**Product**
A wall-mounted six-axis painting robot arm. Its foot stands on an upright face, and it comes with the bracket that hangs it from the steel above a spray booth.

**Who needs it**
- Small and mid-size paint shops that spray mixed batches and have no free floor in the booth.
- We sell through dealers who build booths. Their fitters install and service the arm with ordinary hand tools.

**What it must do**
- Payload 7 kg, with its centre up to 80 mm ahead of the tool face and 50 mm off the tool axis.
- Reach 1.45 m from the first axis to the wrist centre.
- Sweep at least 160° across the booth. Wrist: roll ±180°, bend ±100°, twist ±360°.
- Speeds: 180°/s on the three main axes; 320, 400 and 460°/s in the wrist.
- Three colours, with solvent and air for colour changes.

**What it must fit**
- Tool face to ISO 9409-1-40-4-M6.
- Six M20 ceiling bolts: two rows 360 mm apart, three bolts per row at 190 mm pitch.
- Ceiling footprint of the bracket within 750 × 750 mm.
- At most 450 kg hanging from the ceiling, everything included.
- 400 V three-phase supply, 1.5 kW average draw.

**Environment**
- Solvent vapour and overspray: Zone 1, certifiable to IEC 60079.
- Arm IP67, wrist IP54.

**Volume and cost**
- 400 a year.
- Factory cost about 25,000 dollars, without the control cabinet.

**Our shop**
We machine, weld, paint, assemble and test in house. Regular suppliers cover forgings, castings in any process, extrusions, sheet metal, mouldings, gears, grinding, heat treatment, plating, rubber, circuit boards, cable sets and the usual drive and fluid components.

## Design

## What gravity does to an arm on its side

With the foot on an upright face, axis 1 lies level, so gravity loads it as well as the shoulder. I estimate 22 kg for the lower arm, 28 kg for the elbow with its motors, 6 kg for the forearm and 2 kg for the tilting wrist. Stretched level with 7 kg, the shoulder holds 9.81 × (22 × 0.35 + 28 × 0.7 + 6 × 1.0 + 2 × 1.3 + 7 × 1.445) = 450 N·m. Axis 1 adds its 150 mm offset and the turret: about 600 N·m. The elbow holds about 95 N·m.

At the wrist the payload's centre lies at most √(145² + 50²) = 153 mm from the bend axis. That is 10.5 N·m, or about 11 N·m with the wrist's own weight. Twist sees 69 N × 0.05 m = 3.4 N·m. The mitre gears pass that torque on to the bend drive, which must hold about 14 N·m when the payload's offset points the wrong way along the bend axis.

A spring balancer could relieve the shoulder of an upright robot. Here the direction of gravity turns with axis 1, so a spring would be right at one angle only. The motors carry the load, and every motor has a brake.

## Lengths, and where the motors sit

Reach is 150 + 700 + 600 = 1,450 mm. Axes 1 and 2 have their motors in the turret; the other four sit in the elbow.

Wrist motors at the wrist would avoid long shafts. Three of them weigh 3.9 kg. Half a metre further out they add 3.9 × 9.81 × 0.5 = 19 N·m at each main joint, a fifth of the elbow's load, and put electrics beside the gun. I keep them at the elbow and run two shafts, one inside the other, through the forearm. The wrist then holds nothing electric.

## One drive for both big joints

Axes 1 and 2 each get a 7.2 N·m motor, a 25:100 spur pair and a hollow 36.75:1 cycloidal reducer: 147:1. This gives 7.2 × 147 × 0.8 = 847 N·m, rated 840, and 180°/s needs 4,410 of the motor's 4,500 rpm. The reducer is rated at 980 N·m. With the arm stretched along axis 1, its main bearing sees about 0.9 kN·m of tilting moment, against 2.45.

The shoulder could use less. Sharing reducer, motor, gears, ring and seals serves the cost target better than a third drive size. The elbow's 265 N·m reducer would be far too small for either joint.

The elbow takes that smaller reducer with a 2.4 N·m motor at 109.7:1, giving 210 N·m. The brakes hold 12 × 147 = 1,760 N·m at axes 1 and 2, before gear friction.

## A small wrist with gears in its cheeks

Bend uses spur pairs of 22:72 and 26:38 and a 12:72 bevel pair: 28.7:1 and 0.64 × 28.7 × 0.85 = 15.6 N·m. A first pair of 26:68 on the same centres would give only 12.5, too little for the 14 N·m of the worst pose. Twist has the same train with a 26:68 first pair, plus a mitre pair, whose teeth limit it to 6 N·m.

The roots of bend's 22-tooth pinion lie at 19.5 mm, below its 21 mm hub, so the hub is necked to 19 mm for the hob. The bore stays at the shaft's 11 mm right through, which leaves 2.2 mm of rim over the keyway; bend's peak puts only about 70 MPa on these teeth. Behind them, the bevel teeth carry about 500 N at 15.6 N·m. That is roughly 200 MPa at the root and 1,100 MPa on the flanks, where case-hardened steel lasts at about 450 and 1,500. The controller holds bend's peaks to 37 N·m. There the same sums give about 470 and 1,700 MPa, above both values, so how many such peaks the teeth bear has to be worked out. Roll uses a 50:1 strain-wave gear behind a 36:78 spur pair, limited to 25 N·m.

At the elbow's peak torque an estimated 340 N·m reaches the forearm root. The strain-wave gear's own bearing may carry about 187. A sleeve on the gear case therefore reaches into the forearm with a 70 × 90 mm ball bearing, 65 mm further out. It leaves an estimated 130 N·m on the gear.

Shims set the bevel meshes. The remaining play is estimated at 4.4 arcmin in bend and 9.5 in twist.

## Keeping solvent vapour from the motors

Flameproof motors are one answer. Each extra kilogram at the elbow costs 9.81 × 0.85 = 8 N·m at axis 1, and four motors sit there. I use ordinary servos in chambers filled with clean air. The castings are the enclosure, with gaskets at the covers and lip seals at the joints. Air enters at the elbow and returns along the cable way to an exhaust valve in the foot. A flow switch times the purge; a pressure switch at 0.5 mbar cuts the supplies.

The cables share that way, through liners of 50 mm bore at axes 1 and 2 and 32 mm at axis 3. Outside loops would need their own protection against spray. At axis 3 the harness has 448 mm free between its ties, so 145° each way is about 320°/m on average.

## Castings for 400 a year

Turret, lower arm and elbow are hollow, with rooms that a mill cannot reach, and the covers are curved shells. Die-casting tools of this size would have only 400 sets a year to repay them, so these pieces are sand-cast in A356 with cores. That asks for draft, mostly 1.5°, walls from 5 mm in the covers to about 12 mm in the turret, and machining stock on every seat. The lower arm is an oval tube with 9 mm walls. Near the shoulder hub, 2,450 N·m of peak torque over a section modulus of about 125,000 mm³ gives 20 MPa.

The base does not move, so its weight costs no torque. It is grey iron, which is cheaper.

Most round pieces are turned, and the wrist body and tilt housing are milled from blocks. Spur gears are hobbed in 42CrMo4 with induction-hardened teeth; the bevel gears are bought. Most brackets and plates are laser-cut.

## A bracket that does not nod

The stretched arm puts about 1.1 kN·m on the upright face. A bare 610 × 20 mm plate, loaded 388 mm below the ceiling plate, would tilt 1.1 × 10⁶ × 388 / (210,000 × 407,000) = 5 mrad. That is about 9 mm at the tool. Two 8 mm gussets behind and two small ones in front stop this: at the upper foot screws the rear pair alone adds 2 × 8 × 339³ / 12 = 52 million mm⁴, over a hundred times the plate's. The parts are S235 plate, welded and then painted. Three M16 screws and two dowels hold the foot.

## End stops

Axis 1 swings from level to level; beyond that the arm would meet the ceiling. A dog cast on the turret, with 30 mm polyurethane pads, meets lugs on the base 1° past the range. Shoulder and elbow have padded stops too.

## Paint valves on the turret

Colour valves, solenoids and regulators sit on the turret cover, so only the line from there to the gun, just under 4 m, needs flushing. Hoses run outside in a conduit to the elbow, then bare to the gun.

Those bare hoses are my main compromise. With bend and twist both far out, the last loop bends on about 18 mm radius, where such hose wants 40, and twists about 265° against 200. A loop long enough for the twist would hang in wet paint. The hoses are treated as wearing parts, but one that splits sprays flammable paint into the booth. The controller therefore has to bar every pose that bends them below 40 mm or twists them past 200°. At which angles of bend and twist these limits lie, and how much of the combined range they cost, has to be worked out before release.

## Assembly and service

Reducers, rings and motors go into the turret, then base and lower arm are bolted on. The elbow is built on a bench and bolted on through the arm's open hub. The harness, wrist motors and gear case follow, then wrist and covers. On site the bracket goes up first and the robot is hoisted onto it. A fitter reaches the elbow motors' plugs through a cover with eight M6 screws, and can grease each gear room from outside; hexagon keys open both. Other repairs with ordinary hand tools have to be tried.

## Check against the brief

- **Payload:** met on lasting torque. About 600 of 840 N·m at axis 1, 450 of 840 at axis 2, 95 of 210 at axis 3, 11 of 25 in roll and 3.4 of 6 in twist, on estimated masses. Bend needs 11 of 15.6 with the payload's offset square to its axis, and about 14 in the worst pose.
- **Reach:** met, 1,450 mm.
- **Speeds:** met by motor speed; axes 1 and 2 are the tightest at 4,410 of 4,500 rpm.
- **Ranges:** met by the axes, missed in part with the gun hoses fitted. Sweep 180°, roll ±200°, twist ±400°. Bend is ±115° at the bare flange, but the gun's bracket, turned towards the forearm, meets the wrist body past about 103°, so with the gun on, bend has to be limited to ±100°. With bend and twist both far out, the gun hoses go past their bending and twisting limits, so the controller has to bar part of that combined range. How much has to be worked out, and the model doesn't have these limits; the hoses' life within them is to be tested. Whether the buyer can do with the rest is still to be asked; if not, the hoses must be rerouted.
- **Colours:** met; three, with solvent, air and dump.
- **Tool face and ceiling bolts:** met; four M6 on a 40 mm circle, and six 22 mm holes at 360 × 190 mm.
- **Footprint:** met, 650 × 665 mm.
- **Hanging mass:** not shown; an estimate of just over 400 kg, plus 7 kg of payload, comes within a tenth of the 450 allowed, so the first arm has to be weighed.
- **Supply:** 400 V met; 1.5 kW to be tested.
- **Zone 1, IP67 and IP54:** to be tested, once purge time and static charge on the hoses are worked out.
- **Cost:** not costed. The shared drive, sand castings and iron base serve it, but the parts must be priced before release.

Two more weak spots remain. The resolver cables at axis 3 twist up to an estimated 560°/m locally, against about 510 allowed, so their ties must stand further apart or the cable allow more. The ceiling and elbow conduits also bend tighter than usual at the ends of axes 1 and 2, and need longer loops. Both then need a life test.

design.py (build123d, millimetres) builds the pieces and their assembly, and ends with product, the parts list, where each made piece names the folder of its shop programs. Its other words: bodies: what moves as one, the first standing still; joins: how the copies of a body hold; joints: a tree, each at 0 in the pose drawn; couples: gears, screws, belts and cables; order: each copy with the way it comes from, and how far; show: about six seconds of the product at work; stands: false if it is held, hung or bolted down; mounted: what a wall, door or bench holds; yearly: how many are made in a year; spec: the ratings, loads, sizes and flows of such a product; drives: what moves each axis; tools: tool points with their payload; harnesses: wires and cables with their ends, holds and runs, cut to length; tolerances: datums, sizes and fits that matter, by piece. Part 1 of 6:

FILE: design.py
"""Six-axis painting robot, 7 kg payload, 1.45 m reach, on a ceiling bracket.

Each link is drawn in its own frame with all axes at zero: z along axis 1, x forward, y along axes 2, 3 and 5.
Outlines are lists of circles (u, v, radius) that a taut band runs round; turned pieces are lists of (radius, height).
"""
import math
from collections import defaultdict
from functools import cache
from types import SimpleNamespace as Sizes

from build123d import *


# ---------------------------------------------------------------- axes
AXIS_1_HEIGHT = 1136.3
SHOULDER_X, SHOULDER_Z = 150, 486.5
LOWER_ARM, FOREARM, WRIST = 700, 600, 65
POSE = (-4.5, 39, 13, -45, -65, -35)
# On the wall, axis 1 swings from level to level: beyond that the arm meets the ceiling, and the supply conduits are at their end
LIMITS = ((-90, 90), (-90, 120), (-235, 55), (-200, 200), (-115, 115), (-400, 400))
OVERRUN = 1  # degrees from the end of a range to its hard stop

# ---------------------------------------------------------------- standards
PITCH = {3: 0.5, 4: 0.7, 5: 0.8, 6: 1, 8: 1.25, 10: 1.5, 12: 1.75, 16: 2}
CLEAR = {3: 3.4, 4: 4.5, 5: 5.5, 6: 6.6, 8: 9, 10: 11, 12: 13.5, 16: 18.5}
HEAD = {3: 5.5, 4: 7, 5: 8.5, 6: 10, 8: 13, 10: 16, 12: 18, 16: 24}
COUNTERSINK = {3: 6.8, 4: 9}
HEX_KEY = {3: 2.5, 4: 3, 5: 4, 6: 5, 8: 6, 10: 8, 12: 10, 16: 14}
BEARINGS = {"6000": (10, 26, 8), "6900": (10, 22, 6), "6902": (15, 28, 7), "6804": (20, 32, 7), "6806": (30, 42, 7), "6807": (35, 47, 7), "6814": (70, 90, 10)}
BONDED = {size: round(outside + 0.02, 2) for size, (_, outside, _) in BEARINGS.items()}  # seats with a gap for retaining compound
KEYS = {3: Sizes(length=16, shaft=1.8, hub=1.4), 4: Sizes(length=20, shaft=2.5, hub=1.8), 6: Sizes(hub=2.8)}  # DIN 6885: depths in shaft and hub
SEAL_NOSE = {35: (32, 3.2), 40: (36.8, 4.3), 60: (56, 5.4), 70: (65.8, 5.8)}  # DIN 3760: end diameter and length of the cone that leads a shaft into its seal
SHAFT_RING, BORE_RING = Sizes(groove=19.2, slot=1.3, t=1.2, edge=22.7), Sizes(groove=33, slot=1.6, t=1.5, edge=28.4)  # flat snap rings SW 20 and SB 32
PLUG_L, PLUG_THREAD = 8, 14  # DIN 906 taper plugs, M10x1 and M8x1
SHIM = 0.5  # each shim is picked at assembly, from 0.3 to 0.7
WASHERS = {8: (8.4, 16, 1.6), 12: (13, 24, 2.5), 16: (17, 30, 3)}
NUT_H, SPRING_WASHER_T = 5.2, 1.6  # M6
GASKET, SQUEEZED, RING_TERMINAL = 1, 0.8, 1
SUNK = (GASKET - SQUEEZED) / 2
DRAFT = 1.5
BACKLASH = {2: 0.12, 1.5: 0.09, 1: 0.03}  # mm off each tooth, by module: the coarser gears run ahead of a reducer
LAPPED = 0.01  # the same for the bevel pairs, which are lapped together and set by their shims


def polar(radius, angle, x=0, y=0):
    return (x + radius * math.cos(math.radians(angle)), y + radius * math.sin(math.radians(angle)))


def bolt_circle(diameter, count, start=0, x=0, y=0):
    return [polar(diameter / 2, start + 360 * k / count, x, y) for k in range(count)]


def box_outline(u0, u1, v0, v1, r):
    return [(u1 - r, v0 + r, r), (u1 - r, v1 - r, r), (u0 + r, v1 - r, r), (u0 + r, v0 + r, r)]


def grown(outline, by):
    return [(u, v, r + by) for u, v, r in outline]


def both_sides(points):
    return [*points, *((u, -v, *rest) for u, v, *rest in reversed(points) if v)]


def grid(us, vs):
    return [(u, v) for u in us for v in vs]


def seal_nose(track, end, way=1):
    """A seal's lead-in on a turned profile, from the shaft's end up to its track."""
    nose, length = SEAL_NOSE[round(track)]
    return [(nose / 2, end), (track / 2, end + way * length)]


# ---------------------------------------------------------------- motors and main gearing
MOTOR_130 = Sizes(side=130, length=160, flange=12, pilot=110, pilot_h=5, circle=145, m=8, shaft=22, shaft_l=36, key=6, rotor=(76, 70))
MOTOR_80 = Sizes(side=80, length=125, flange=7, pilot=70, pilot_h=3, circle=90, m=5, shaft=19, shaft_l=29, key=6, rotor=(46, 50))
MOTOR_60 = Sizes(side=60, length=102, flange=7, pilot=50, pilot_h=3, circle=70, m=4, shaft=11, shaft_l=25, key=4, rotor=(32, 30))
# Depths count inward from the reducer's output face. Axes 1 and 2 take the large size, axis 3 the small.
LARGE = Sizes(output=170, out_circle=104, out_m=12, out_depth=20, dowel=(10, 24), recess=76, flange=250, circle=233, m=10, pilot=210, flange_at=39, seat=58, end=73,
              hub=86, hub_end=77, hub_circle=75, hub_m=5, bore=64, tube=60, tube_bore=54, liner=50, ring_face=16, ring_seat=28, chamber=74, wall=100, motor_at=114,
              flange_gap=6, pilot_gap=0.1, motor_bore=107, module=2, pinion=25, wheel=100, face=18, pinion_hub=42, set_m=6, tube_seal=(60, 80, 8), seal=(170, 190, 10), o_ring=71, motor=MOTOR_130, ratio=36.75)
SMALL = Sizes(output=120, out_circle=80, out_m=8, out_depth=16, dowel=(6, 20), recess=55, flange=180, circle=164, m=8, pilot=146, flange_at=36, seat=46, end=58,
              hub=62, hub_end=62, hub_circle=53, hub_m=4, bore=44, tube=40, tube_bore=35, liner=32, ring_face=22, ring_seat=38, chamber=61, wall=80, motor_at=92,
              flange_gap=2, pilot_gap=0.08, motor_bore=61, module=1.5, pinion=26, wheel=78, face=13, pinion_hub=34, set_m=6, tube_seal=(40, 52, 7), seal=(120, 140, 10), o_ring=50, motor=MOTOR_80, ratio=36.57)
RECESS_DEPTH, TUBE_FLANGE, SPIGOT, TIE_PAD = 9, 3, 4, 26
DOWEL_SUNK = 0.4  # the diamond pins stay so far off the floor of their holes in the reducers
DOWEL_TIGHT = 0.02  # their shanks are p6
TUBE_PLAY = 0.05  # the cable tubes are set in retaining compound
RING_PARTING, RING_CIRCLE, RING_PHASE = 31, 292, 15
RING_BOLTS, RING_BOSS = bolt_circle(RING_CIRCLE, 10, RING_PHASE), 206
RING_SPIGOT, RING_BORES, ELBOW_RING_BORES = 255.9, [(250.6, 27), (190, 5), (172, 0)], [(180.1, 27), (140, 5), (122, 0)]  # diameter, height of the floor
TIES = [(-168, 50), (50, 578), (0, 44)]  # cable ties by motors 1, 2 and 3

# ---------------------------------------------------------------- hard stops
STOP_PIN, BUFFER_D, BUFFER_L = 25, 46, 32
# Axis 1: a dog cast on the turret, with a pad on either flank, runs between two lugs of the base
STOP_1 = Sizes(angle=42, half=16, top=172, pad=(170, 204), pad_t=30, lug_l=52, lug_top=141)
DOG_STOCK, DOG_FILLET, DOG_ROOT = 2.5, 6.2, 164.5
# Axis 2: a lug of the lower arm meets a pad at either end of a plate that three ring bolts hold
STOP_2 = Sizes(lug=(107, 131), half=25, face=-137.5, pad=(104, 148), pad_t=30, plate_t=20, lift=2)
STOP_ANGLE, STOP_SWING = sum(LIMITS[1]) / 2 + 180, 180 - (LIMITS[1][1] - LIMITS[1][0]) / 2 - OVERRUN
STOP_BOLTS = bolt_circle(RING_CIRCLE, 10, -36)[:3]
STOP_END = [(*polar(STOP_2.half + STOP_2.pad_t + 4, STOP_SWING - 90, *polar(along, STOP_SWING)), 4) for along in (STOP_2.pad[1] - 4, STOP_2.pad[0] + 4)]
STOP_PLATE = both_sides([*((*at, 14) for at in STOP_BOLTS[1:]), *STOP_END, (0, 0, -118)])
# Axis 3: a pin in the elbow ring, with a buffer on it, meets either end of a low lug on the lower arm
STOP_3 = Sizes(radius=124, length=60, pedestal=12, lug=(586, 614), face=-126)
STOP_3_FLANK = polar(STOP_3.radius, 90 - LIMITS[2][1] - OVERRUN)[1] - BUFFER_D / 2

# ---------------------------------------------------------------- bracket
BRACKET_TOP, BRACKET_BOTTOM, BRACKET_HALF, BRACKET_T = -525, 285, 305, 20
TOP_T, GUSSET_T = 12, 8
TOP_OUTLINE = [(-325, 140), (-325, -20), (-250, -525), (250, -525), (325, -20), (325, 140)]
CEILING_BORE, CEILING_HOLES = 22, grid((-180, 180), (-470, -280, -90))
REAR_GUSSET = [(BRACKET_TOP, -BRACKET_T), (BRACKET_TOP, -515), (BRACKET_BOTTOM, -190), (BRACKET_BOTTOM, -BRACKET_T)]
FRONT_GUSSET = [(BRACKET_TOP, 0), (-172, 0), (-172, 10), (BRACKET_TOP, 138)]
REAR_GUSSET_Y = 235
TOOLING_BORE, TOOLING_HOLES = 8, grid((-450, -120, 210), (-40,))  # they hold the rear gusset while its edges are broken

# ---------------------------------------------------------------- base
FOOT = [(6, 0, 242), (-366, 228, 14), (-366, -228, 14)]
FOOT_SOLE, FOOT_TOP, FOOT_WALL = 2, 100, 9
FOOT_SIDE = [(-420, -20), (280, -20), (280, FOOT_TOP), (-174, FOOT_TOP, 8), (-180, 125, 8), (-272, 125, 25), (-420, 40)]
FOOT_BOLTS = [(-137, 216), (-137, -216), (218, 0)]
FOOT_POCKETS = [box_outline(-165, -109, 190, 290, 8), box_outline(-165, -109, -290, -190, 8), box_outline(192, 290, -28, 28, 8)]
BOLT_SEAT = 39
FOOT_DOWELS = [(-137, 182), (-137, -182)]
LIFTING_HOLES, PAD_HOLES, PAD_TOP = grid((-79, 34), (-218, 218)), [(-242, -212), (-205, -181)], 125
FOOT_RIBS = (0, 50, 100, 130, 230, 260, 310)
WELL_R, WELL_FLOOR, DECK_UNDER, AXIS_1_FACE = 168, 74, 62, 80
PLINTH, PLINTH_TOP, PLINTH_SLOPE = [(-85, -131, 28), (-125, -80, 22), (-182, -80, 22), (-182, -118, 22)], 122, 30  # a sloping blend from the well to the connector box
BOX = box_outline(-401, -179, -152, 152, 10)
BOX_TOP, BOX_REAR = 131, -397
BOX_ROOM = box_outline(-381, -199, -132, 132, 14)
CHANNEL = [(0, 0, 68), (-230, 30, 30), (-230, -30, 30)]
CHANNEL_MOUTH = [(-210, 50), (-160, 50), (-160, 60), (-190, 68, 30), (-202, 90), (-210, 90)]  # flared for the cables
FLOOR_PLATE = [(0, 0, 85), (-165, 96, -16), (-201, 129, 20), (-376, 129, 20), (-376, -129, 20), (-201, -129, 20), (-165, -96, -16)]
FLOOR_SCREWS = both_sides([(77, 0), (30, 71), (-70, 75), (-150, 72), (-195, 136), (-290, 141), (-385, 137), (-389, 45)])
FLOOR_SEAT, FLOOR_T = 12, 6
FLOOR_TOP = FLOOR_SEAT - SQUEEZED
LID = box_outline(-400, -182, -149, 149, 5)
LID_SCREWS = both_sides([(-190, 45), (-192, 139), (-283, 139), (-370, 139), (-388, 45)])
LID_T, ENTRY_T = 4, 8
RATING_PLATE = box_outline(-356, -306, -57, 59, 2)
ENTRY_WINDOW = box_outline(-110, 110, 38, 102, 12)
ENTRY_PLATE = box_outline(-130, 130, 20, 120, 6)
ENTRY_SCREWS = grid((-120, 0, 120), (29, 111))
POWER_GLANDS, SIGNAL_GLAND, PURGE_INLET, EARTH_STUD = [(38, 63), (86, 63)], (2, 63), (62, 89), (24, 92)
EXHAUST, PRESSURE_SWITCH = (-88, 52), (-45, 52)
EARTH_LUGS, LUG_FACE, STUD_L = grid((98, -98), (90,)), -360, 40  # one lug for the link from the stud, one for the lower arm's wire
BOARD_AT, BOARD_SIZE, BOARD_POST = (-290, -78), (140, 84), 10
BOARD_HOLES = grid((-65, 65), (-37, 37))
BOARD_SOCKETS = {**{f"J{n}": (67 - 20 * n, -29) for n in range(1, 7)}, "J7": (-61, 22), "J8": (-46, 33)}  # pin 1
CONNECTOR_AT, BATTERY_AT = (-285, 62), (-345, 100)
CONNECTOR_FEET, BATTERY_FEET = [(0, -56), (0, 56)], [(-26, 0), (26, 0)]
BASE_TIE = (-110, 0)
POWER_CABLE, SIGNAL_CABLE = 14, 8

# ---------------------------------------------------------------- turret
AXIS_2_FACE = -150
DRUM_R, GEAR_ROOM_R = 163, 152
DECK = [(0, 0, 166), (-236, 84, 30), (-239, 0, 30), (-236, -84, 30)]
DECK_Z = (144, 203)
STEP, STEP_Y = box_outline(-260, 112, 170, 252, 12), 90
BODY_Y = (-13, -62)
BODY_NEAR = [(SHOULDER_X, SHOULDER_Z, 160), (-112, 582, 58), (-163, 480, 52), (-195, 215, 20), (95, 205, 22)]
BODY_FAR = [(SHOULDER_X, SHOULDER_Z, 152), (-75, 548, 40), (-152, 478, 59), (-191, 215, 20), (91, 205, 22)]
LOBE, LOBE_Y = [(120, SHOULDER_Z, 120), (22, 478, 72), (0, 415, 66)], -108
COVER_SEAT, COVER_FLANGE = -10, 18
DOME = [(SHOULDER_X, SHOULDER_Z, 150), (-112, 582, 45), (-112, 462, 45)]
COVER_SCREWS = [*(polar(160, a, SHOULDER_X, SHOULDER_Z) for a in (-100, -62, -24, 14, 52)), (55, 643), (-40, 639), polar(55, 125, -112, 582), (-167, 520), polar(55, 225, -112, 462), (-10, 373)]
MOTOR_1_ANGLE, MOTOR_2_ANGLE = 125, 180
HOUSE, HOUSE_Y, HOUSE_TOP = box_outline(-228, 58, 168, 330, 16), 198, 300
HOUSE_MOUTH = box_outline(-200, 0, 32, 172, 12)
HOOD_SCREWS = [(-212, 45), (-212, 160), (-170, 184), (-30, 184), (12, 160), (12, 45), (-30, 20), (-170, 20)]
HOOD_TOP = 366
DUCT = [(SHOULDER_X, SHOULDER_Z, 138), (-75, 548, 30), (-152, 478, 49), (-189, 215, 11), (88, 208, 13)]
WARNING_PLATE = box_outline(-180, -68, 408, 518, 3)
EYE_HOLES = [(-190, -100), (-242, 98)]
# Each gear room has a filler and a drain that are reached from outside
DECK_PLUGS, DECK_PLUG_Z = [(136, 25), (-60, -124)], 199
SHOULDER_PLUGS = Sizes(angles=(-60, 25), radius=163, y=-69)

# ---------------------------------------------------------------- turret cover and what it carries
COVER_WALL, DOME_Y, BULGE_Y = 5, 112, 138
BULGE = [(78, 436, 32), (78, 538, 32), (-25, 584, 40), (-110, 581, 42), (-110, 463, 42), (-25, 437, 32)]
VALVE_SEAT, PILOT_SEAT, REGULATOR_SEAT = 115, 141, 645
VALVE_BOSSES = [(135, 440), (245, 455), (215, 560)]
VALVE_PLATE = [(120, 430, 8), (155, 430, 6), (155, 368, 6), (225, 368, 6), (225, 430, 6), (262, 430, 20), (262, 622, 25), (30, 622, 6), (30, 606, 4), (120, 562, 20)]
VALVE_T, CARRIER_T = 8, 6
COLOUR_SCREWS, SOLENOID_SCREWS = [(105, 587), (207, 610)], grid((160, 210), (458, 542))
PILOT_SCREWS, PILOT_PAD = grid((-110, -57), (519, 593)), box_outline(-122, -45, 507, 605, 12)
COLOUR_AT, SOLENOID_AT, PILOT_AT = (155, VALVE_SEAT + VALVE_T, 600), (185, VALVE_SEAT + VALVE_T, 500), (-83.5, PILOT_SEAT + CARRIER_T, 556)
AIR_AT, AIR_FEET, PILOT_EARTH = (190, VALVE_SEAT + VALVE_T, 408), [(0, -30), (0, 30)], (-56, 622)
PILOT_PLATE = [(-228, 420), (-196, 420), (-130, 508), (-36, 508), (-36, 720), (-76, 720), (-76, 604), (-130, 604), (-196, 570), (-228, 570)]
REGULATOR_PLATE = box_outline(68, 228, 6, 96, 3)
REGULATOR_PLATE_SCREWS, REGULATOR_AT = grid((92, 194), (20, 82)), (176, 54)
CONDUIT, CLAMP_SPAN, CLAMP_H, CLAMP_COVER_T = 42, 52, 56, 3  # DIN 3015-1, group 5
CLAMP_OUTLINE = box_outline(-15, 15, -35.5, 35.5, 4)
LOOP_CLAMP, AIR_CLAMP, PAINT_CLAMP, LOOP_LEAN = (-54, 680), (-212, 530), (-212, 460), 12

# ---------------------------------------------------------------- lower arm
AXIS_3_FACE = -122
SHANK = [(0, -255, -160, 79), (140, -254, -159, 77), (280, -249, -154, 71), (420, -242, -147, 63), (560, -235, -141, 57), (700, -230, -138, 54)]  # along, y from, y to, half width
SHANK_WALL, CORE_PRINT = 9, 35
SHOULDER_HUB = Sizes(at=0, r=85, face=AXIS_2_FACE, floor=-167, mouth=-260, bore=129, cap=75, cap_t=20, screws=139, joint=LARGE, dowel=-LARGE.out_circle / 2)
ELBOW_HUB = Sizes(at=LOWER_ARM, r=72, face=AXIS_3_FACE, floor=-138, mouth=-235, bore=106, cap=72, cap_t=5, screws=122, joint=SMALL, dowel=LOWER_ARM + SMALL.out_circle / 2)
FILM, TAPE = 0.5, 0.3  # several turns of film, whose edges are taped down
ARM_TAPE = (-80, 80, -260, -156, 605, 624)
ARM_TIE, SHANK_TIE, ARM_EARTH = 46, LOWER_ARM - 29, (46, 0)
ZERO_MARK = 20  # width of the lugs that line up at an axis' zero

# ---------------------------------------------------------------- elbow
ELBOW = [(190, -43, 52), (190, 47, 52), (-128, 60, 53), (-152, 22, 53), (-140, -32, 53), (-102, -76, 53)]
ELBOW_Y, ELBOW_WALL, ELBOW_FRONT = (-58, 20, 100), 7, 140  # far side, widest line, near side
ELBOW_RING = [(0, 0, 110), (-92, -25, 68)]
ELBOW_STOP, ELBOW_EYE, ELBOW_RIB = (STOP_3.radius, 0), (-135, 75), (-176, 36)
ELBOW_RING_BOLTS = [*(polar(100, a) for a in (-90, -55, -20, 20, 55, 90, 122)), (-93, 50), *(polar(58, a, -92, -25) for a in (135, 175, 215, 255)), (-55, -91)]
ELBOW_RING_BOSSES = [(-108, 12), (-67, 56)]
ELBOW_HATCH = [(5, -42, 35), (5, 45, 35), (-128, 55, 35), (-148, 22, 35), (-136, -30, 35), (-100, -68, 35)]
HATCH_SEAT, HATCH_TOP = 106, 128
HATCH_SCREWS = [(48, 0), (30, 80), (-55, 93), (-150, 93), (-191, 20), (-170, -58), (-100, -112), (28, -79)]
ELBOW_CLAMP = (-60, -5)
HOSE_BRACKET = [(-20, -37, 4), (67, -37, 4), (67, 37, 4), (50, 37, 4), (50, 80, 4), (61, 109, 3), (50, 113, 3), (34, 74, 4), (34, 37, 4), (-20, 37, 4)]
HOSE_BEND, HOSE_CLAMP, HOSE_TIE, HOSE_TIE_ANGLE, HOSE_TURN = (22, 40), (50, 0), (50, 97), 70, 20
MOTOR_3_ANGLE, NOZZLE_AT, ELBOW_PLUGS = 195, (-58, 52), Sizes(angles=(-105, 75), radius=110, y=-64)
ELBOW_SECTION = [(50, -49, 49), (50, 49, 49), (-48, 89, 10), (-48, -89, 10)]  # round three 60 mm motors
WINDOW_DEPTH = 21
ELBOW_WINDOW = both_sides([(-36, -79, 7), (28, -79, 7), (28, -32, 3), (89, -32, 7)])
CASE_SCREWS, CASE_DOWELS = both_sides([(84, 48), (36, 85), (-46, 89)]), [(60, 68), (-10, -89)]
# In both castings the second dowel sits in a slot that points at the first
DOWEL_SLOT = [(*(b + side * (a - b) / math.dist(*CASE_DOWELS) for a, b in zip(*CASE_DOWELS)), 3) for side in (-1, 1)]
WRAP_ROWS = [(-220, 134, -141, 122, 16), (-80, 134, -135, 119, 20), (50, 131, -120, 116, 44), (168, 104, -104, 104, 50), (250, 65, -65, 65, 62)]  # x, y to, z from, z to, corner
WRAP_EDGE = [(-230, -50), (170, -52, 20), (170, -120), (-230, -120)]
WRAP_REAR = [(400, -200, 58), (400, 200, 58), *grown(ELBOW[2:], 5)]
WRAP_INSET = 1.4
ELBOW_TAPES = [(-31, -16, -78, -15, 0, 150), (-150, -131, -60, -2, 0, 150), (171, 186, -100, -35, 5, 70), (-250, -150, 80, 99, 5, 150), (-250, -120, -60, 0, -84, -65)]  # x, y and z, from and to

# ---------------------------------------------------------------- wrist drive in the elbow
PLATE_T = 12
CASE_AT = ELBOW_FRONT + PLATE_T
CASE_PROFILE = [(0, 160), (73, 160), (71.5, 210, 40), (61, 246, 40), (60.4, 260), (0, 260)]
CASE_ROOM = [(0, 148), (65, 148), (63.5, 207, 6), (34, 221), (33, 265), (0, 265)]
# On the arm's side the gear room is wider than the motor plate: a lip across its mouth carries the sealed face round
CASE_LIP = [(147, -70), (159, -70), (158, -50, 3), (147, -50)]
CASE_FLANGE, CASE_FRONT, CASE_BORE, STRAIN_SEAT = 164, 256, 96, 233.5
CASE_PLUGS = Sizes(angles=(-45, 135), radius=72, x=185)
STRAIN = Sizes(flange=95, flange_t=8, circle=84, body=74, depth=25.5, out_at=19, output=62, out_circle=46, hub=34, hub_at=-31.5, hub_circle=27.5, shaft=26, bore=21)
ROLL_TEETH, BEND_TEETH, TWIST_TEETH = (36, 78), (22, 72), (26, 68)  # module 1
WRIST_MOTORS = {"roll": (0, ROLL_TEETH, 195), "bend": (95, BEND_TEETH, 173), "twist": (-95, TWIST_TEETH, 155)}  # angle round the forearm, teeth, where the pinion's teeth begin
PINION_AT, PINION_SCREW, PINION_FACE, WHEEL_FACE = 145, 150, 10, 8
INNER_SHAFT = (0, 10, 146, 510)  # bore, outside, from, to
TUBE_BORE, TUBE_SEAT, TUBE_JOURNAL = 12, 18.02, 20  # the bend wheel is pressed onto its seat, over a key
TUBE_BEARINGS, TUBE_TEETH = (256, 463), (478, 486)
TUBE_SHAFT = [(TUBE_BORE / 2, 173), (TUBE_SEAT / 2, 173), (TUBE_SEAT / 2, 191), (9.5, 191), (9.5, 253), (TUBE_JOURNAL / 2, 255), (TUBE_JOURNAL / 2, 264), (9.5, 266), (9.5, 457),
              (TUBE_JOURNAL / 2, 459), (TUBE_JOURNAL / 2, 470), (11.25, 470), (11.25, TUBE_TEETH[0]), (14, TUBE_TEETH[0]), (14, TUBE_TEETH[1]), (TUBE_BORE / 2, TUBE_TEETH[1])]

# ---------------------------------------------------------------- forearm and wrist
TUBE_SEAT_R = BONDED["6804"] / 2
# A sleeve on the gear case reaches into the forearm. Its bearing, 65 ahead of the strain wave gear's, takes the greater part of the forearm's tilting moment
NECK = Sizes(flange=266, screw_seat=261.5, bearing=305, end=326, outside=100, journal=70)
NECK_SCREWS, SKIRT_BORE, HUB_FLANGE = bolt_circle(109, 8, 22.5), 102, (334, 344)
NECK_PROFILE = [(43, CASE_FRONT - 6), (CASE_BORE / 2 - 0.01, CASE_FRONT - 6), (CASE_BORE / 2 - 0.01, CASE_FRONT), (60.5, CASE_FRONT), (60.5, NECK.flange), (NECK.outside / 2, NECK.flange),
                (NECK.outside / 2, NECK.end), (BONDED["6814"] / 2, NECK.end), (BONDED["6814"] / 2, NECK.bearing), (43, NECK.bearing)]
HUB_NOSE = seal_nose(NECK.journal, NECK.bearing - 7)
HUB_PROFILE = [(14, 252.5), (31, 252.5), (31, 250.5), (HUB_NOSE[0][0], 250.5), *HUB_NOSE, (NECK.journal / 2, HUB_FLANGE[0], 3), *((SKIRT_BORE / 2 - 0.02, at) for at in HUB_FLANGE),
               (29, HUB_FLANGE[1]), (29, 263), (TUBE_SEAT_R, 263), (TUBE_SEAT_R, TUBE_BEARINGS[0]), (14, TUBE_BEARINGS[0])]
PLATE_SEAT, PLATE_RIM = 82, 82.06  # the bearing plate is pressed in; it keeps the wrist's grease out of the forearm
TUBE_PROFILE = [(SKIRT_BORE / 2, NECK.flange + 2), (54.5, NECK.flange + 2), (54.5, 442), (52.5, 450), (57, 468), (57, 475), (PLATE_SEAT / 2, 475), (PLATE_SEAT / 2, 460), (39.5, 460),
                (39.5, HUB_FLANGE[1]), (SKIRT_BORE / 2, HUB_FLANGE[1])]
BEARING_PLATE = [(14, 460), (PLATE_RIM / 2, 460), (PLATE_RIM / 2, 470), (20, 470), (20, 474), (TUBE_SEAT_R, 474), (TUBE_SEAT_R, TUBE_BEARINGS[1]), (14, TUBE_BEARINGS[1])]
# The front bearing locates the tube shaft: each of its rings lies between a shoulder and a snap ring. The rear one floats
SHAFT_GROOVE = (SHAFT_RING.groove / 2, TUBE_BEARINGS[1] - SHAFT_RING.slot, TUBE_BEARINGS[1])
PLATE_GROOVE = (BORE_RING.groove / 2, *(TUBE_BEARINGS[1] + BEARINGS["6804"][2] + more for more in (0, BORE_RING.slot)))
HUB_SCREWS, HUB_THREAD = bolt_circle(90, 6, 30), 17
WRIST_SCREWS = grid((-14, 14), (-46, 46))
WRIST_R, WRIST_BACK, FORK_FLOOR, FORK_WEB, FORK_GAP = 57, -125, -54, (-36, 15), 22.5
CHEEK_R, CHEEK_Y, NOTCH = 48, 50, (FORK_FLOOR + 7.5, 33, -7.5)
SPUR_ROOM, SPUR_FLOOR = [(32, 0, 21.5), (-32, 0, 21.5)], -96
# The rear bearing locates the inner shaft. The front one floats in its seat, with end room for the forearm's tolerances and its growth when warm
END_ROOM = 0.5
FLOATING_SEAT = SPUR_FLOOR + BEARINGS["6900"][2] + END_ROOM
SIDE_TEETH, BEVEL_TEETH, BEVEL_FACE = (26, 38), (12, 72), 9  # module 1
PINION_Y = sum(SIDE_TEETH) / 2
PINION_SHOULDER, PINION_KEY, SPACER_SCREW = -40, 110, -68
MITRE = Sizes(module=1.5, teeth=18, face=5.5, back=16, shaft=12, key=34.5, shoulder=46, end=52)
BEVEL_ROOM, CHEEK_SEAL, CHEEK_SEAT, BEVEL_FLOOR, WHEEL_SEAT = 76, 23.5, 28, 35, 37
WRIST_COVER_Y, WRIST_COVER_SCREWS = 56, bolt_circle(85, 6, 30)
WRIST_COVER_PROFILE = [(0, MITRE.end + SHIM), (BONDED["6900"] / 2, MITRE.end + SHIM), (BONDED["6900"] / 2, 45.5), (37.97, 45.5), (37.97, 50), (48, 50), (48, WRIST_COVER_Y, 2), (0, WRIST_COVER_Y)]
WRIST_COVER_GROOVE, WRIST_COVER_TROUGH = (36.85, 46.8, 48.8), (30, 72, 54, WRIST_COVER_Y)
WHEEL_SCREWS, WHEEL_PINS, WHEEL_PIN = bolt_circle(21, 4, 45), bolt_circle(21, 2), (5, 24)
TRUNNION_PILOT, TILT_JOURNAL = 12, 30  # the mitre gear and this journal pass the cheek seal without touching its lip
JOURNAL, SEAL_TRACK = 35, 34.9  # the bearing goes over the seal's track without marking it
CHEEK_SEAL_SIZE = (JOURNAL, 42, 4)
CHEEK_JOURNAL = [(SEAL_TRACK / 2, CHEEK_SEAT - 0.5), (JOURNAL / 2, CHEEK_SEAT), (JOURNAL / 2, BEVEL_FLOOR), (JOURNAL / 2 + 1.75, BEVEL_FLOOR), (JOURNAL / 2 + 1.75, WHEEL_SEAT - SHIM), (6, WHEEL_SEAT - SHIM)]
TRUNNION_PROFILE = [(0, 18), (TRUNNION_PILOT / 2 - 0.01, 18), (TRUNNION_PILOT / 2 - 0.01, 22), *seal_nose(SEAL_TRACK, 22), *CHEEK_JOURNAL, (6, MITRE.shoulder), (5, MITRE.shoulder), (5, MITRE.end), (0, MITRE.end)]
CROSS_PROFILE = [(7.51, MITRE.back + SHIM), (TILT_JOURNAL / 2, MITRE.back + SHIM), (TILT_JOURNAL / 2, 22.3), *seal_nose(SEAL_TRACK, 22.3), *CHEEK_JOURNAL, (6, 23.5), (7.51, 23.5)]
TILT_R, TILT_HALF, TILT_BACK, TILT_NECK, TILT_NOSE, TILT_ROOM = 33, 22, -24, 23, 53, 33
TILT_SCREWS = grid((-12, 12), (-16, 16))
STEM_END, NOSE_BEARING, NOSE_SEAL = 23.5, 40, 47.5
FLANGE_PROFILE = [(6, STEM_END), (9.5, STEM_END), (9.5, 38), (10, 39), (10, 47), (11, 47), (11, 55), (25, 55), (25, WRIST), (12.5, WRIST), (12.5, 59), (9, 59),
                  (9, MITRE.end + 0.5), (6, MITRE.end + 0.5)]  # ISO 9409-1-40-4-M6
FLANGE_SCREWS, FLANGE_PIN = bolt_circle(40, 4, 45), (20, 0)

# ---------------------------------------------------------------- gun mount
ADAPTER_SIDE, ADAPTER_THREAD = 34, 10
ADAPTER, ADAPTER_T = box_outline(-ADAPTER_SIDE, 25, -23, 23, 4), 20
STRIP_W, STRIP_T, STRIP_BEND, STRIP_ANGLE, STRIP_L = 44, 6, 48, 14, 132
STRIP_ROOT, STRIP_TIP = [(9, -13), (9, 13)], [(70, 0), (98, 0)]
ADAPTER_SCREWS = [(v, u + 1) for u, v in STRIP_ROOT]
ROD_ANGLE, ROD_AT, ROD_HEIGHT, ROD_D, ROD_L, ROD_IN = -55, (103, -14), 18, 10, 65, 18
HOLDER, HOLDER_T = [(60, -12, 2), (*polar(10, ROD_ANGLE - 90, *ROD_AT), 2), (*polar(16, ROD_ANGLE + 90, *ROD_AT), 2), (108, 10, 2), (60, 10, 2)], 26
ROD_SEAT_DEPTH, ROD_SCREW, GUN_OUT, GUN_SWING = 19, 8, 29, 25
# The hoses are tied to a stay on the holder, which takes their pull off the gun's fittings
STAY = Sizes(root=(66, 3), angle=-20, screws=(0, 12), bend=(27, 75), tie=118)
STAY_SCREWS = [polar(along, STAY.angle, *STAY.root) for along in STAY.screws]
HOSE_BUNDLE = 15
STRAP = Sizes(x=434, width=7.6, t=1.5, hoses=67)
FOREARM_WRAP = (275, STRAP.x - 5)


# ================================================================ sketches and features
def at_x(x):
    """Sketch plane (y, z), looking along +x."""
    return Plane.YZ.offset(x)


def at_y(y):
    """Sketch plane (x, z); its normal is -y."""
    return Plane.XZ.offset(-y)


def at_z(z):
    return Plane.XY.offset(z)


def band(outline):
    """The face inside a band drawn counter-clockwise round circles; a negative radius is an inside corner."""
    if len(outline) == 1:
        return Face(Wire.make_circle(outline[0][2], Plane(origin=(*outline[0][:2], 0))))
    runs = []
    for (u, v, r), (p, q, s) in zip(outline, [*outline[1:], outline[0]]):
        out = math.degrees(math.atan2(q - v, p - u) - math.acos((r - s) / math.hypot(p - u, q - v)))
        runs.append((out, polar(r, out, u, v), polar(s, out, p, q)))
    edges = []
    for (u, v, r), (before, _, a), (after, b, c) in zip(outline, [runs[-1], *runs], runs):
        swept = (after - before) % 360 if r > 0 else -((before - after) % 360)
        edges += [Edge.make_three_point_arc(a, polar(r, before + swept / 2, u, v), b), Edge.make_line(b, c)]
    return Face(Wire(edges))


def polygon(corners, broken=0):
    """A face through corners (u, v) or (u, v, radius); the sharp outside corners off the axis are chamfered by broken."""
    points = [Vector(*c[:2]) for c in corners]
    sense = sum(a.cross(b).Z for a, b in zip(points, [*points[1:], points[0]]))
    turns = []
    for k, (corner, here) in enumerate(zip(corners, points)):
        back, on = points[k - 1] - here, points[(k + 1) % len(points)] - here
        half = math.radians(back.get_angle(on)) / 2
        if len(corner) > 2:
            reach, middle = corner[2] / math.tan(half), (back.normalized() + on.normalized()).normalized()
            turns.append([here + back.normalized() * reach, here + middle * corner[2] * (1 / math.sin(half) - 1), here + on.normalized() * reach])
        elif broken and here.X and half < 0.9 and on.cross(back).Z * sense > 0 and min(back.length, on.length) > 2.2 * broken:
            turns.append([here + back.normalized() * broken, here + on.normalized() * broken])
        else:
            turns.append([here])
    if sense < 0:
        turns = [turn[::-1] for turn in reversed(turns)]
    edges = []
    for turn, following in zip(turns, [*turns[1:], turns[0]]):
        if len(turn) > 1:
            edges.append(Edge.make_three_point_arc(*turn) if len(turn) == 3 else Edge.make_line(*turn))
        edges.append(Edge.make_line(turn[-1], following[0]))
    return Face(Wire(edges))


def prism(face, plane, start, end):
    return Solid.extrude(plane(start) * face, plane(end).origin - plane(start).origin)


def rod(diameter, plane, start, end, at=(0, 0)):
    way = plane(end).origin - plane(start).origin
    return Solid.make_cylinder(diameter / 2, way.length, Plane(plane(start).from_local_coords(at), x_dir=plane(start).x_dir, z_dir=way))


def rods(diameter, plane, start, end, points):
    return [rod(diameter, plane, start, end, at) for at in points]


def tapped(m, plane, start, end, points):
    """Blind threads from start to end, with the core hole 2.5 pitches deeper."""
    return rods(m, plane, start, end, points) + rods(m - PITCH[m], plane, end, end + math.copysign(2.5 * PITCH[m], end - start), points)


def turned(profile, broken=0, plane=Plane.XY):
    return plane * Solid.revolve(Plane.XZ * polygon(profile, broken), 360, Axis.Z)


def edges_on(solid, plane):
    return [e for e in solid.edges() if all(abs(plane.to_local_coords(e @ t).Z) < 1e-4 for t in (0, 0.4, 1))]


def drafted(outline, plane, start, end, edge=0, draft=DRAFT):
    """A block that narrows from start to end by its draft, with its far edge rounded."""
    far = grown(outline, -abs(end - start) * math.tan(math.radians(draft)))
    block = Solid.make_loft([plane(start) * band(outline).outer_wire(), plane(end) * band(far).outer_wire()], ruled=True)
    return block.fillet(edge, edges_on(block, plane(end))) if edge else block


def ridged(plane, low, high, swap=False, reach=500):
    """A slab whose two faces fall away by the draft on both sides of the parting."""
    fall = min(reach * math.tan(math.radians(DRAFT)), (high - low) / 2 - 1)
    reach = fall / math.tan(math.radians(DRAFT))
    corners = [(0, low), (reach, low + fall), (reach, high - fall), (0, high), (-reach, high - fall), (-reach, low + fall)]
    return prism(polygon([c[::-1] for c in corners] if swap else corners), plane, -1000, 1000)


def blended(first, second, radius):
    """Two bodies joined, with a fillet along the line where they meet."""
    whole = first.fuse(second).solid()
    return whole.fillet(radius, new_edges(first, second, combined=whole))


def cut(*solids):
    add(list(solids), mode=Mode.SUBTRACT)


def lead_in(diameter, plane, mouth, inward, at=(0, 0), size=0.5):
    """The chamfer at the mouth of a bore."""
    way = plane(mouth + inward).origin - plane(mouth).origin
    return Solid.make_cone(diameter / 2 + size, diameter / 2 - size, 2 * size, Plane(plane(mouth).from_local_coords(at), x_dir=plane(mouth).x_dir, z_dir=way))


def seat(diameter, plane, mouth, floor, at=(0, 0), size=0.5):
    """A bore with its lead-in."""
    return rod(diameter, plane, mouth, floor, at), lead_in(diameter, plane, mouth, math.copysign(1, floor - mouth), at, size)


def radial(plane, radius, angle, centre=(0, 0)):
    """A frame on a round wall, looking outward."""
    return Plane(plane.from_local_coords(polar(radius, angle, *centre)), x_dir=plane.z_dir, z_dir=plane.from_local_coords(polar(1, angle)) - plane.origin)


def grease_holes(m, mouths):
    """The thread for a taper plug under each mouth (frame, depth), and its core hole on into the gear room."""
    return [frame * rod(d, at_z, 5, -end) for frame, depth in mouths for d, end in ((m, PLUG_THREAD), (m - 1, depth))]


def flat_piece(face, thickness, *hole_sets, window=None):
    """A piece cut from sheet, on z = 0."""
    with BuildPart() as sheet:
        extrude(face, thickness, dir=(0, 0, 1))
        if window:
            extrude(window, thickness, dir=(0, 0, 1), mode=Mode.SUBTRACT)
        for diameter, points in hole_sets:
            with Locations(*points):
                Hole(diameter / 2)
    return sheet.part


def folded(blank, thickness, bends, k=0.38):
    """The blank bent at lines x = constant, each (x, angle), to an inside radius of one thickness."""
    place, start = Location(), -1000
    with BuildPart() as piece:
        for x, angle in [*bends, (1000, 0)]:
            allowance = math.radians(abs(angle)) * thickness * (1 + k)
            end = x - allowance / 2
            leg = (blank & Solid.make_box(end - start, 2000, 100, Plane(origin=(start, -1000, -50)))).solid()
            add(place * leg)
            if angle:
                pivot = Vector(end, 0, 2 * thickness if angle > 0 else -thickness)
                add(place * Solid.revolve(leg.faces().sort_by(Axis.X)[-1], abs(angle), Axis(pivot, (0, -angle, 0))))
                place = place * Pos(pivot) * Rot(0, -angle, 0) * Pos(-pivot) * Pos(-allowance, 0, 0)
            start = x + allowance / 2
    return piece.part


def past_bend(thickness, x, angle, k=0.38):
    """Where a bend at x takes the rest of the blank."""
    length = math.radians(abs(angle)) * thickness * (1 + k)
    centre = Vector(x - length / 2, 0, 2 * thickness if angle > 0 else -thickness)
    return Pos(centre) * Rot(0, -angle, 0) * Pos(-centre) * Pos(-length, 0, 0)


def flank(module, teeth, backlash, shift=0):
    """One side of a 20 degree involute tooth from root to tip, as (radius, half the tooth's angle)."""
    pressure, pitch = math.radians(20), module * teeth / 2
    base, root, tip = pitch * math.cos(pressure), pitch - (1.25 - shift) * module, pitch + (1 + shift) * module
    half = (math.pi / 2 - backlash / module + 2 * shift * math.tan(pressure)) / teeth + math.tan(pressure) - pressure
    radii = [root + (tip - root) * k / 4 for k in range(5)]
    return [(r, math.degrees(half - math.tan(a) + a)) for r in radii for a in [math.acos(min(base / r, 1))]]


def spur_outline(module, teeth):
    side, edges = flank(module, teeth, BACKLASH[module]), []
    for k in range(teeth):
        middle = 360 * k / teeth
        run = [*(polar(r, middle - a) for r, a in side), polar(side[-1][0], middle), *(polar(r, middle + a) for r, a in reversed(side)),
               polar(side[0][0], middle + 180 / teeth), polar(side[0][0], middle + 360 / teeth - side[0][1])]
        edges += [Edge.make_three_point_arc(*run[n:n + 3]) for n in range(0, len(run) - 1, 2)]
    return Wire(edges)


def bevel_rim(module, teeth, mate, face, shift=0):
    """Toe root, toe tip, heel tip and heel root of a bevel gear whose apex is the origin and whose back looks along +z."""
    cone, distance = math.atan2(teeth, mate), module * math.hypot(teeth, mate) / 2
    heel = [(distance * math.sin(cone) + h * math.cos(cone), distance * math.cos(cone) - h * math.sin(cone)) for h in ((1 + shift) * module, (shift - 1.6) * module)]
    return [(r * (1 - face / distance), z * (1 - face / distance)) for r, z in reversed(heel)] + heel


def bevel_gaps(module, teeth, mate, face, shift=0):
    cone, distance = math.atan2(teeth, mate), module * math.hypot(teeth, mate) / 2
    virtual = teeth / math.cos(cone)
    side = [polar(r, 180 / virtual - a, -module * virtual / 2) for r, a in flank(module, virtual, LAPPED, shift)]
    over = (side[-1][0] + 0.3 * module, side[-1][1])
    sections = []
    for size in (0.98 - face / distance, 1.02):
        def spot(h, w):
            return Vector(distance * math.sin(cone) + h * math.cos(cone), w, distance * math.cos(cone) - h * math.sin(cone)) * size
        left, right = [spot(h, w) for h, w in side], [spot(h, -w) for h, w in side]
        top = [left[-1], spot(*over), spot(over[0], -over[1]), right[-1]]
        sections.append(Wire([Edge.make_spline(left), *map(Edge.make_line, top, top[1:]), Edge.make_spline(right[::-1]), Edge.make_line(right[0], left[0])]))
    gap = Solid.make_loft(sections, ruled=True)
    return [Rot(0, 0, 360 * (k + 0.5) / teeth) * gap for k in range(teeth)]


def slab(x0, x1, y0, y1, z0, z1):
    return Solid.make_box(x1 - x0, y1 - y0, z1 - z0, Plane(origin=(x0, y0, z0)))


def hexagon(across, plane, start, end, at=(0, 0)):
    return prism(polygon(bolt_circle(across / math.cos(math.pi / 6), 6, 0, *at)), plane, start, end)


def shank_section(along, y0, y1, half, inset):
    """The lower arm's outline across its length: a full oval of tangent arcs, whose two halves lean in from the parting."""
    depth, turns = (y1 - y0) / 2 - inset, (2, 8, 84, 96, 172, 178)
    crown, bend, side = (Vector(polar(1, b - 90)) - Vector(polar(1, a - 90)) for a, b in zip(turns, (*turns[1:3], 90)))
    corner = 0.28 * (y1 - y0) - inset
    rest = Vector(half - inset, depth) - bend * corner
    wide, narrow = rest.cross(side).Z / crown.cross(side).Z, crown.cross(rest).Z / crown.cross(side).Z
    here, arcs = (0, -depth), []
    for radius, a, b in zip((wide, corner, narrow, corner, wide), turns, turns[1:]):
        arcs.append([polar(radius, angle - 90, *polar(radius, a + 90, *here)) for angle in (a, (a + b) / 2, b)])
        here = arcs[-1][-1]
    return Wire([Edge.make_three_point_arc(*((s * x, (y0 + y1) / 2 + s * y, along) for x, y in arc)) for s in (1, -1) for arc in arcs])


def shank(inset=0):
    return Solid.make_loft([shank_section(*row, inset) for row in SHANK], ruled=True)


def gear_centres(joint):
    return joint.module * (joint.pinion + joint.wheel) / 2


MOTOR_1_AT = polar(gear_centres(LARGE), MOTOR_1_ANGLE)
MOTOR_2_AT = polar(gear_centres(LARGE), MOTOR_2_ANGLE, SHOULDER_X, SHOULDER_Z)
MOTOR_3_AT = polar(gear_centres(SMALL), MOTOR_3_ANGLE)
SHOULDER = (SHOULDER_X, SHOULDER_Z)
GREASE_MOUTHS = {  # frame and depth
    "Turret": [*((Plane((*at, DECK_PLUG_Z)), 24) for at in DECK_PLUGS), *((radial(at_y(SHOULDER_PLUGS.y), SHOULDER_PLUGS.radius, a, SHOULDER), 20) for a in SHOULDER_PLUGS.angles)],
    "Elbow housing": [(radial(at_y(ELBOW_PLUGS.y), ELBOW_PLUGS.radius, a), 45) for a in ELBOW_PLUGS.angles],
    "Gear case": [(radial(at_x(CASE_PLUGS.x), CASE_PLUGS.radius, a), 20) for a in CASE_PLUGS.angles],
    "Wrist body": [*((radial(at_x(-PINION_KEY), WRIST_R - 0.3, a), 39) for a in (-90, 90)), *((radial(at_y(y), CHEEK_R - 0.3, a), 20) for y in (-40, 40) for a in (-60, 60))],
    "Tilt housing": [(radial(at_y(0), TILT_R - 0.3, a), 20) for a in (-90, 90)],
}


def output_dowel(joint):
    return (-joint.out_circle / 2, 0)


def motor_pad(joint, at, more=0):
    half = joint.motor.side / 2 + 2 + more
    return box_outline(at[0] - half, at[0] + half, at[1] - half, at[1] + half, 12 + more)


def gear_bores(j):
    """Diameter and depth of the bores for a reducer's flange, its pilot, the tube's seal and the tube."""
    return [(j.flange + j.flange_gap, j.seat), (j.pilot + j.pilot_gap, j.chamber + 1), (j.tube_seal[1], j.motor_at - 3), (j.tube + 4, j.motor_at + 5)]

def gear_seats(joint, plane, face, centre, motor_at, tie):
    """All that is machined into a housing for one reducer, its motor and its cable tube."""
    j, top = joint, face + joint.motor_at
    cut(prism(band(motor_pad(j, motor_at, 0.5)), plane, top, top + 5), rod(TIE_PAD + 2, plane, top, top + 5, tie))
    cut(*(rod(d, plane, face, face + depth, centre) for d, depth in gear_bores(j)), lead_in(j.pilot + j.pilot_gap, plane, face + j.seat, 1, centre))
    cut(rod(j.motor.pilot, plane, top + 1, face + j.motor_bore, motor_at), lead_in(j.motor.pilot, plane, top, -1, motor_at))
    cut(*tapped(j.m, plane, face + j.seat, face + j.chamber + 2, bolt_circle(j.circle, 12, 0, *centre)),
        *tapped(j.motor.m, plane, top, face + j.wall - 1, bolt_circle(j.motor.circle, 4, 45, *motor_at)), *tapped(6, plane, top, top - 8.5, [tie]))


# ================================================================ bracket
def make_bracket_face():
    return flat_piece(band(box_outline(BRACKET_TOP, BRACKET_BOTTOM, -BRACKET_HALF, BRACKET_HALF, 2)), BRACKET_T, (16, FOOT_BOLTS), (10.2, FOOT_DOWELS[:1]), (10.8, FOOT_DOWELS[1:]))  # the second hole allows for the welds' shrinkage


def make_bracket_top():
    return flat_piece(polygon([(*c, 6) for c in TOP_OUTLINE]), TOP_T, (CEILING_BORE, CEILING_HOLES))


def make_rear_gusset():
    return flat_piece(polygon(REAR_GUSSET), GUSSET_T, (TOOLING_BORE, TOOLING_HOLES))


def make_front_gusset():
    return flat_piece(polygon(FRONT_GUSSET), GUSSET_T)


# ================================================================ base
def foot_side():
    return prism(polygon(FOOT_SIDE), at_y, -300, 300)


@cache
def base_outside():
    """The base's skin as poured, with its machining stock."""
    foot = (drafted(FOOT, at_z, FOOT_SOLE, 130, draft=2.5) & foot_side()).solid()
    rim = [e for e in foot.edges() if e.bounding_box().min.Z > 30 and not (e.geom_type == GeomType.LINE and abs((e % 0.5).Y) > 0.99 and (e @ 0.5).X > -370)]
    with BuildPart() as base:
        add(foot.fillet(6, rim))
        add(drafted(BOX, at_z, FOOT_SOLE, BOX_TOP + 3, draft=1.1))
        for limit in LIMITS[0]:  # the lugs of the stop
            side = math.copysign(1, limit)
            face = STOP_1.half + STOP_1.pad_t
            lug = [(STOP_1.pad[0] + 1, side * (face + 4), 4), (STOP_1.pad[1] - 2, side * (face + 4), 4), (STOP_1.pad[0] - 9, side * (face + STOP_1.lug_l - 12), 12)]
            add(Rot(0, 0, STOP_1.angle + limit + side * OVERRUN) * drafted(lug[::int(side)], at_z, 95, STOP_1.lug_top, 2))
        add(drafted(PLINTH, at_z, 99, PLINTH_TOP, 5, draft=PLINTH_SLOPE).cut(drafted([(0, 0, WELL_R + 3)], at_z, PLINTH_TOP + 1, 90)))
        cut(drafted([(0, 0, WELL_R + 1)], at_z, 104, WELL_FLOOR, 5), *(drafted(grown(pocket, 3), at_z, 135, BOLT_SEAT + 2, 3) for pocket in FOOT_POCKETS))
        add(drafted([(0, 0, LARGE.output / 2 - 1)], at_z, WELL_FLOOR - 1, AXIS_1_FACE + SPIGOT + 2))
        add([drafted([(x, y * 0.97, 24), (x - (0 if y else 12), y * 0.88, 17)], at_z, FOOT_SOLE, -3, draft=5) for x, y in FOOT_BOLTS])
    return base.part


@cache
def base_rooms():
    """The ribbed underside, the connector box and the cable channel."""
    with BuildPart() as rooms:
        add((drafted(grown(FOOT, -FOOT_WALL)[:1] + [(x + 6, y * 222 / 228, 11) for x, y, _ in FOOT[1:]], at_z, FOOT_SOLE, 130, draft=2.5) & Pos(-4, 0, -12) * foot_side()).solid())
        cut(drafted([(0, 0, WELL_R + 12)], at_z, 135, DECK_UNDER, 8), drafted(grown(BOX, 2), at_z, 135, 0), drafted(grown(CHANNEL, 22), at_z, 135, 0))
        cut(*(drafted(grown(pocket, 20), at_z, 135, 0) for pocket in FOOT_POCKETS), *(drafted([(x, y, 20)], at_z, 135, 0) for x, y in LIFTING_HOLES))
        cut(*(Rot(0, 0, angle) * drafted([(70, 0, 6.5), (290, 0, 6.5)], at_z, 135, 16, 2) for angle in FOOT_RIBS))
        add([drafted(BOX_ROOM, at_z, 0, 140), drafted(CHANNEL, at_z, 0, DECK_UNDER - 1, 4)])
        add(prism(polygon(CHANNEL_MOUTH), at_y, -52, 52))
        cut(*(prism(band([(y, z, 10), (math.copysign(140, y), z, 12)]), at_x, LUG_FACE - 2, LUG_FACE + 18) for y, z in EARTH_LUGS))
        add(turned([(0, 50), (40, 50), (40, DECK_UNDER - 1), (28, DECK_UNDER - 1, 10), (27, 95), (0, 95)]))
    return rooms.part


def make_base():
    with BuildPart() as base:
        add(base_outside())
        cut(*base_rooms().solids())
        cut(slab(-450, 300, -300, 300, -10, 0), prism(band(grown(BOX, 2)), at_z, BOX_TOP, 150), slab(-450, BOX_REAR, -300, 300, -10, 150))
        cut(prism(band(grown(FLOOR_PLATE, 5)), at_z, -1, FLOOR_SEAT), prism(band(ENTRY_WINDOW), at_x, -410, -370))
        cut(turned([(0, AXIS_1_FACE + SPIGOT), (LARGE.recess / 2 - 0.52, AXIS_1_FACE + SPIGOT), (LARGE.recess / 2 - 0.02, AXIS_1_FACE + SPIGOT - 0.5), (LARGE.recess / 2 - 0.02, AXIS_1_FACE),
                    (100, AXIS_1_FACE), (100, 95), (0, 95)]))
        output_bolts = bolt_circle(LARGE.out_circle, 8, 22.5)
        cut(*rods(CLEAR[12], at_z, 50, 90, output_bolts), *rods(CLEAR[16], at_z, -1, 50, FOOT_BOLTS), *rods(10 - PITCH[10], at_z, 0, 80, LIFTING_HOLES))
        cut(*rods(20, at_z, 50, AXIS_1_FACE - 17, output_bolts), *rods(34, at_z, BOLT_SEAT, 50, FOOT_BOLTS), *rods(10, at_z, 80, 105, LIFTING_HOLES), *rods(10, at_z, 0, 16, FOOT_DOWELS))
        cut(*tapped(6, at_z, FLOOR_SEAT, FLOOR_SEAT + 11, FLOOR_SCREWS), *tapped(6, at_z, BOX_TOP, BOX_TOP - 10, LID_SCREWS), *tapped(6, at_x, BOX_REAR, BOX_REAR + 9, ENTRY_SCREWS))
        cut(*rods(23, at_x, LUG_FACE - 4, LUG_FACE, EARTH_LUGS), *tapped(6, at_x, LUG_FACE, LUG_FACE + 11, EARTH_LUGS))
        cut(rod(LARGE.dowel[0], at_z, AXIS_1_FACE, AXIS_1_FACE - LARGE.dowel[1] / 2 - 1, output_dowel(LARGE)), *tapped(5, at_z, PAD_TOP, PAD_TOP - 7, PAD_HOLES))
    return base.part


def swapped(points):
    return [(v, u) for u, v in points]


def moved(points, by):
    return [(u + by[0], v + by[1]) for u, v in points]


def make_floor_plate():
    return flat_piece(band(FLOOR_PLATE), FLOOR_T, (CLEAR[6], FLOOR_SCREWS), (3, moved(BOARD_HOLES, BOARD_AT)), (4, moved(CONNECTOR_FEET, CONNECTOR_AT) + moved(BATTERY_FEET, BATTERY_AT)), (6, [BASE_TIE]))


def make_floor_gasket():
    return flat_piece(band(FLOOR_PLATE), GASKET, (CLEAR[6], FLOOR_SCREWS), window=(band(BOX_ROOM) + band(CHANNEL)).face())


def make_box_lid():
    return flat_piece(band(LID), LID_T, (CLEAR[6], LID_SCREWS))


def make_lid_gasket():
    return flat_piece(band(LID), GASKET, (CLEAR[6], LID_SCREWS), window=band(grown(BOX_ROOM, -3)))


def make_rating_plate():
    return flat_piece(band(RATING_PLATE), 1)


def make_entry_plate():
    return flat_piece(band(ENTRY_PLATE), ENTRY_T, (CLEAR[6], ENTRY_SCREWS), (25, POWER_GLANDS), (16, [SIGNAL_GLAND, PURGE_INLET, EXHAUST]), (10, [PRESSURE_SWITCH]), (6, [EARTH_STUD]))


def make_entry_gasket():
    return flat_piece(band(ENTRY_PLATE), GASKET, (CLEAR[6], ENTRY_SCREWS), window=band(ENTRY_WINDOW))


# ================================================================ turret
def on_dog(along, across):
    return polar(across, STOP_1.angle + 90, *polar(along, STOP_1.angle))


def dog_relief(side):
    """What is milled away beside the dog; toward the parting it is cast solid, so that it draws."""
    ring, span = DOG_ROOT + DOG_FILLET + 0.1, 16 if side > 0 else STOP_1.angle + 4
    flank = STOP_1.half + DOG_FILLET
    corners = [on_dog(math.sqrt(ring ** 2 - flank ** 2), side * flank), on_dog(STOP_1.pad[1] + 8, side * flank), polar(ring, STOP_1.angle + side * span)]
    return band([*((*at, DOG_FILLET) for at in corners), (0, 0, -DOG_ROOT)][::side])
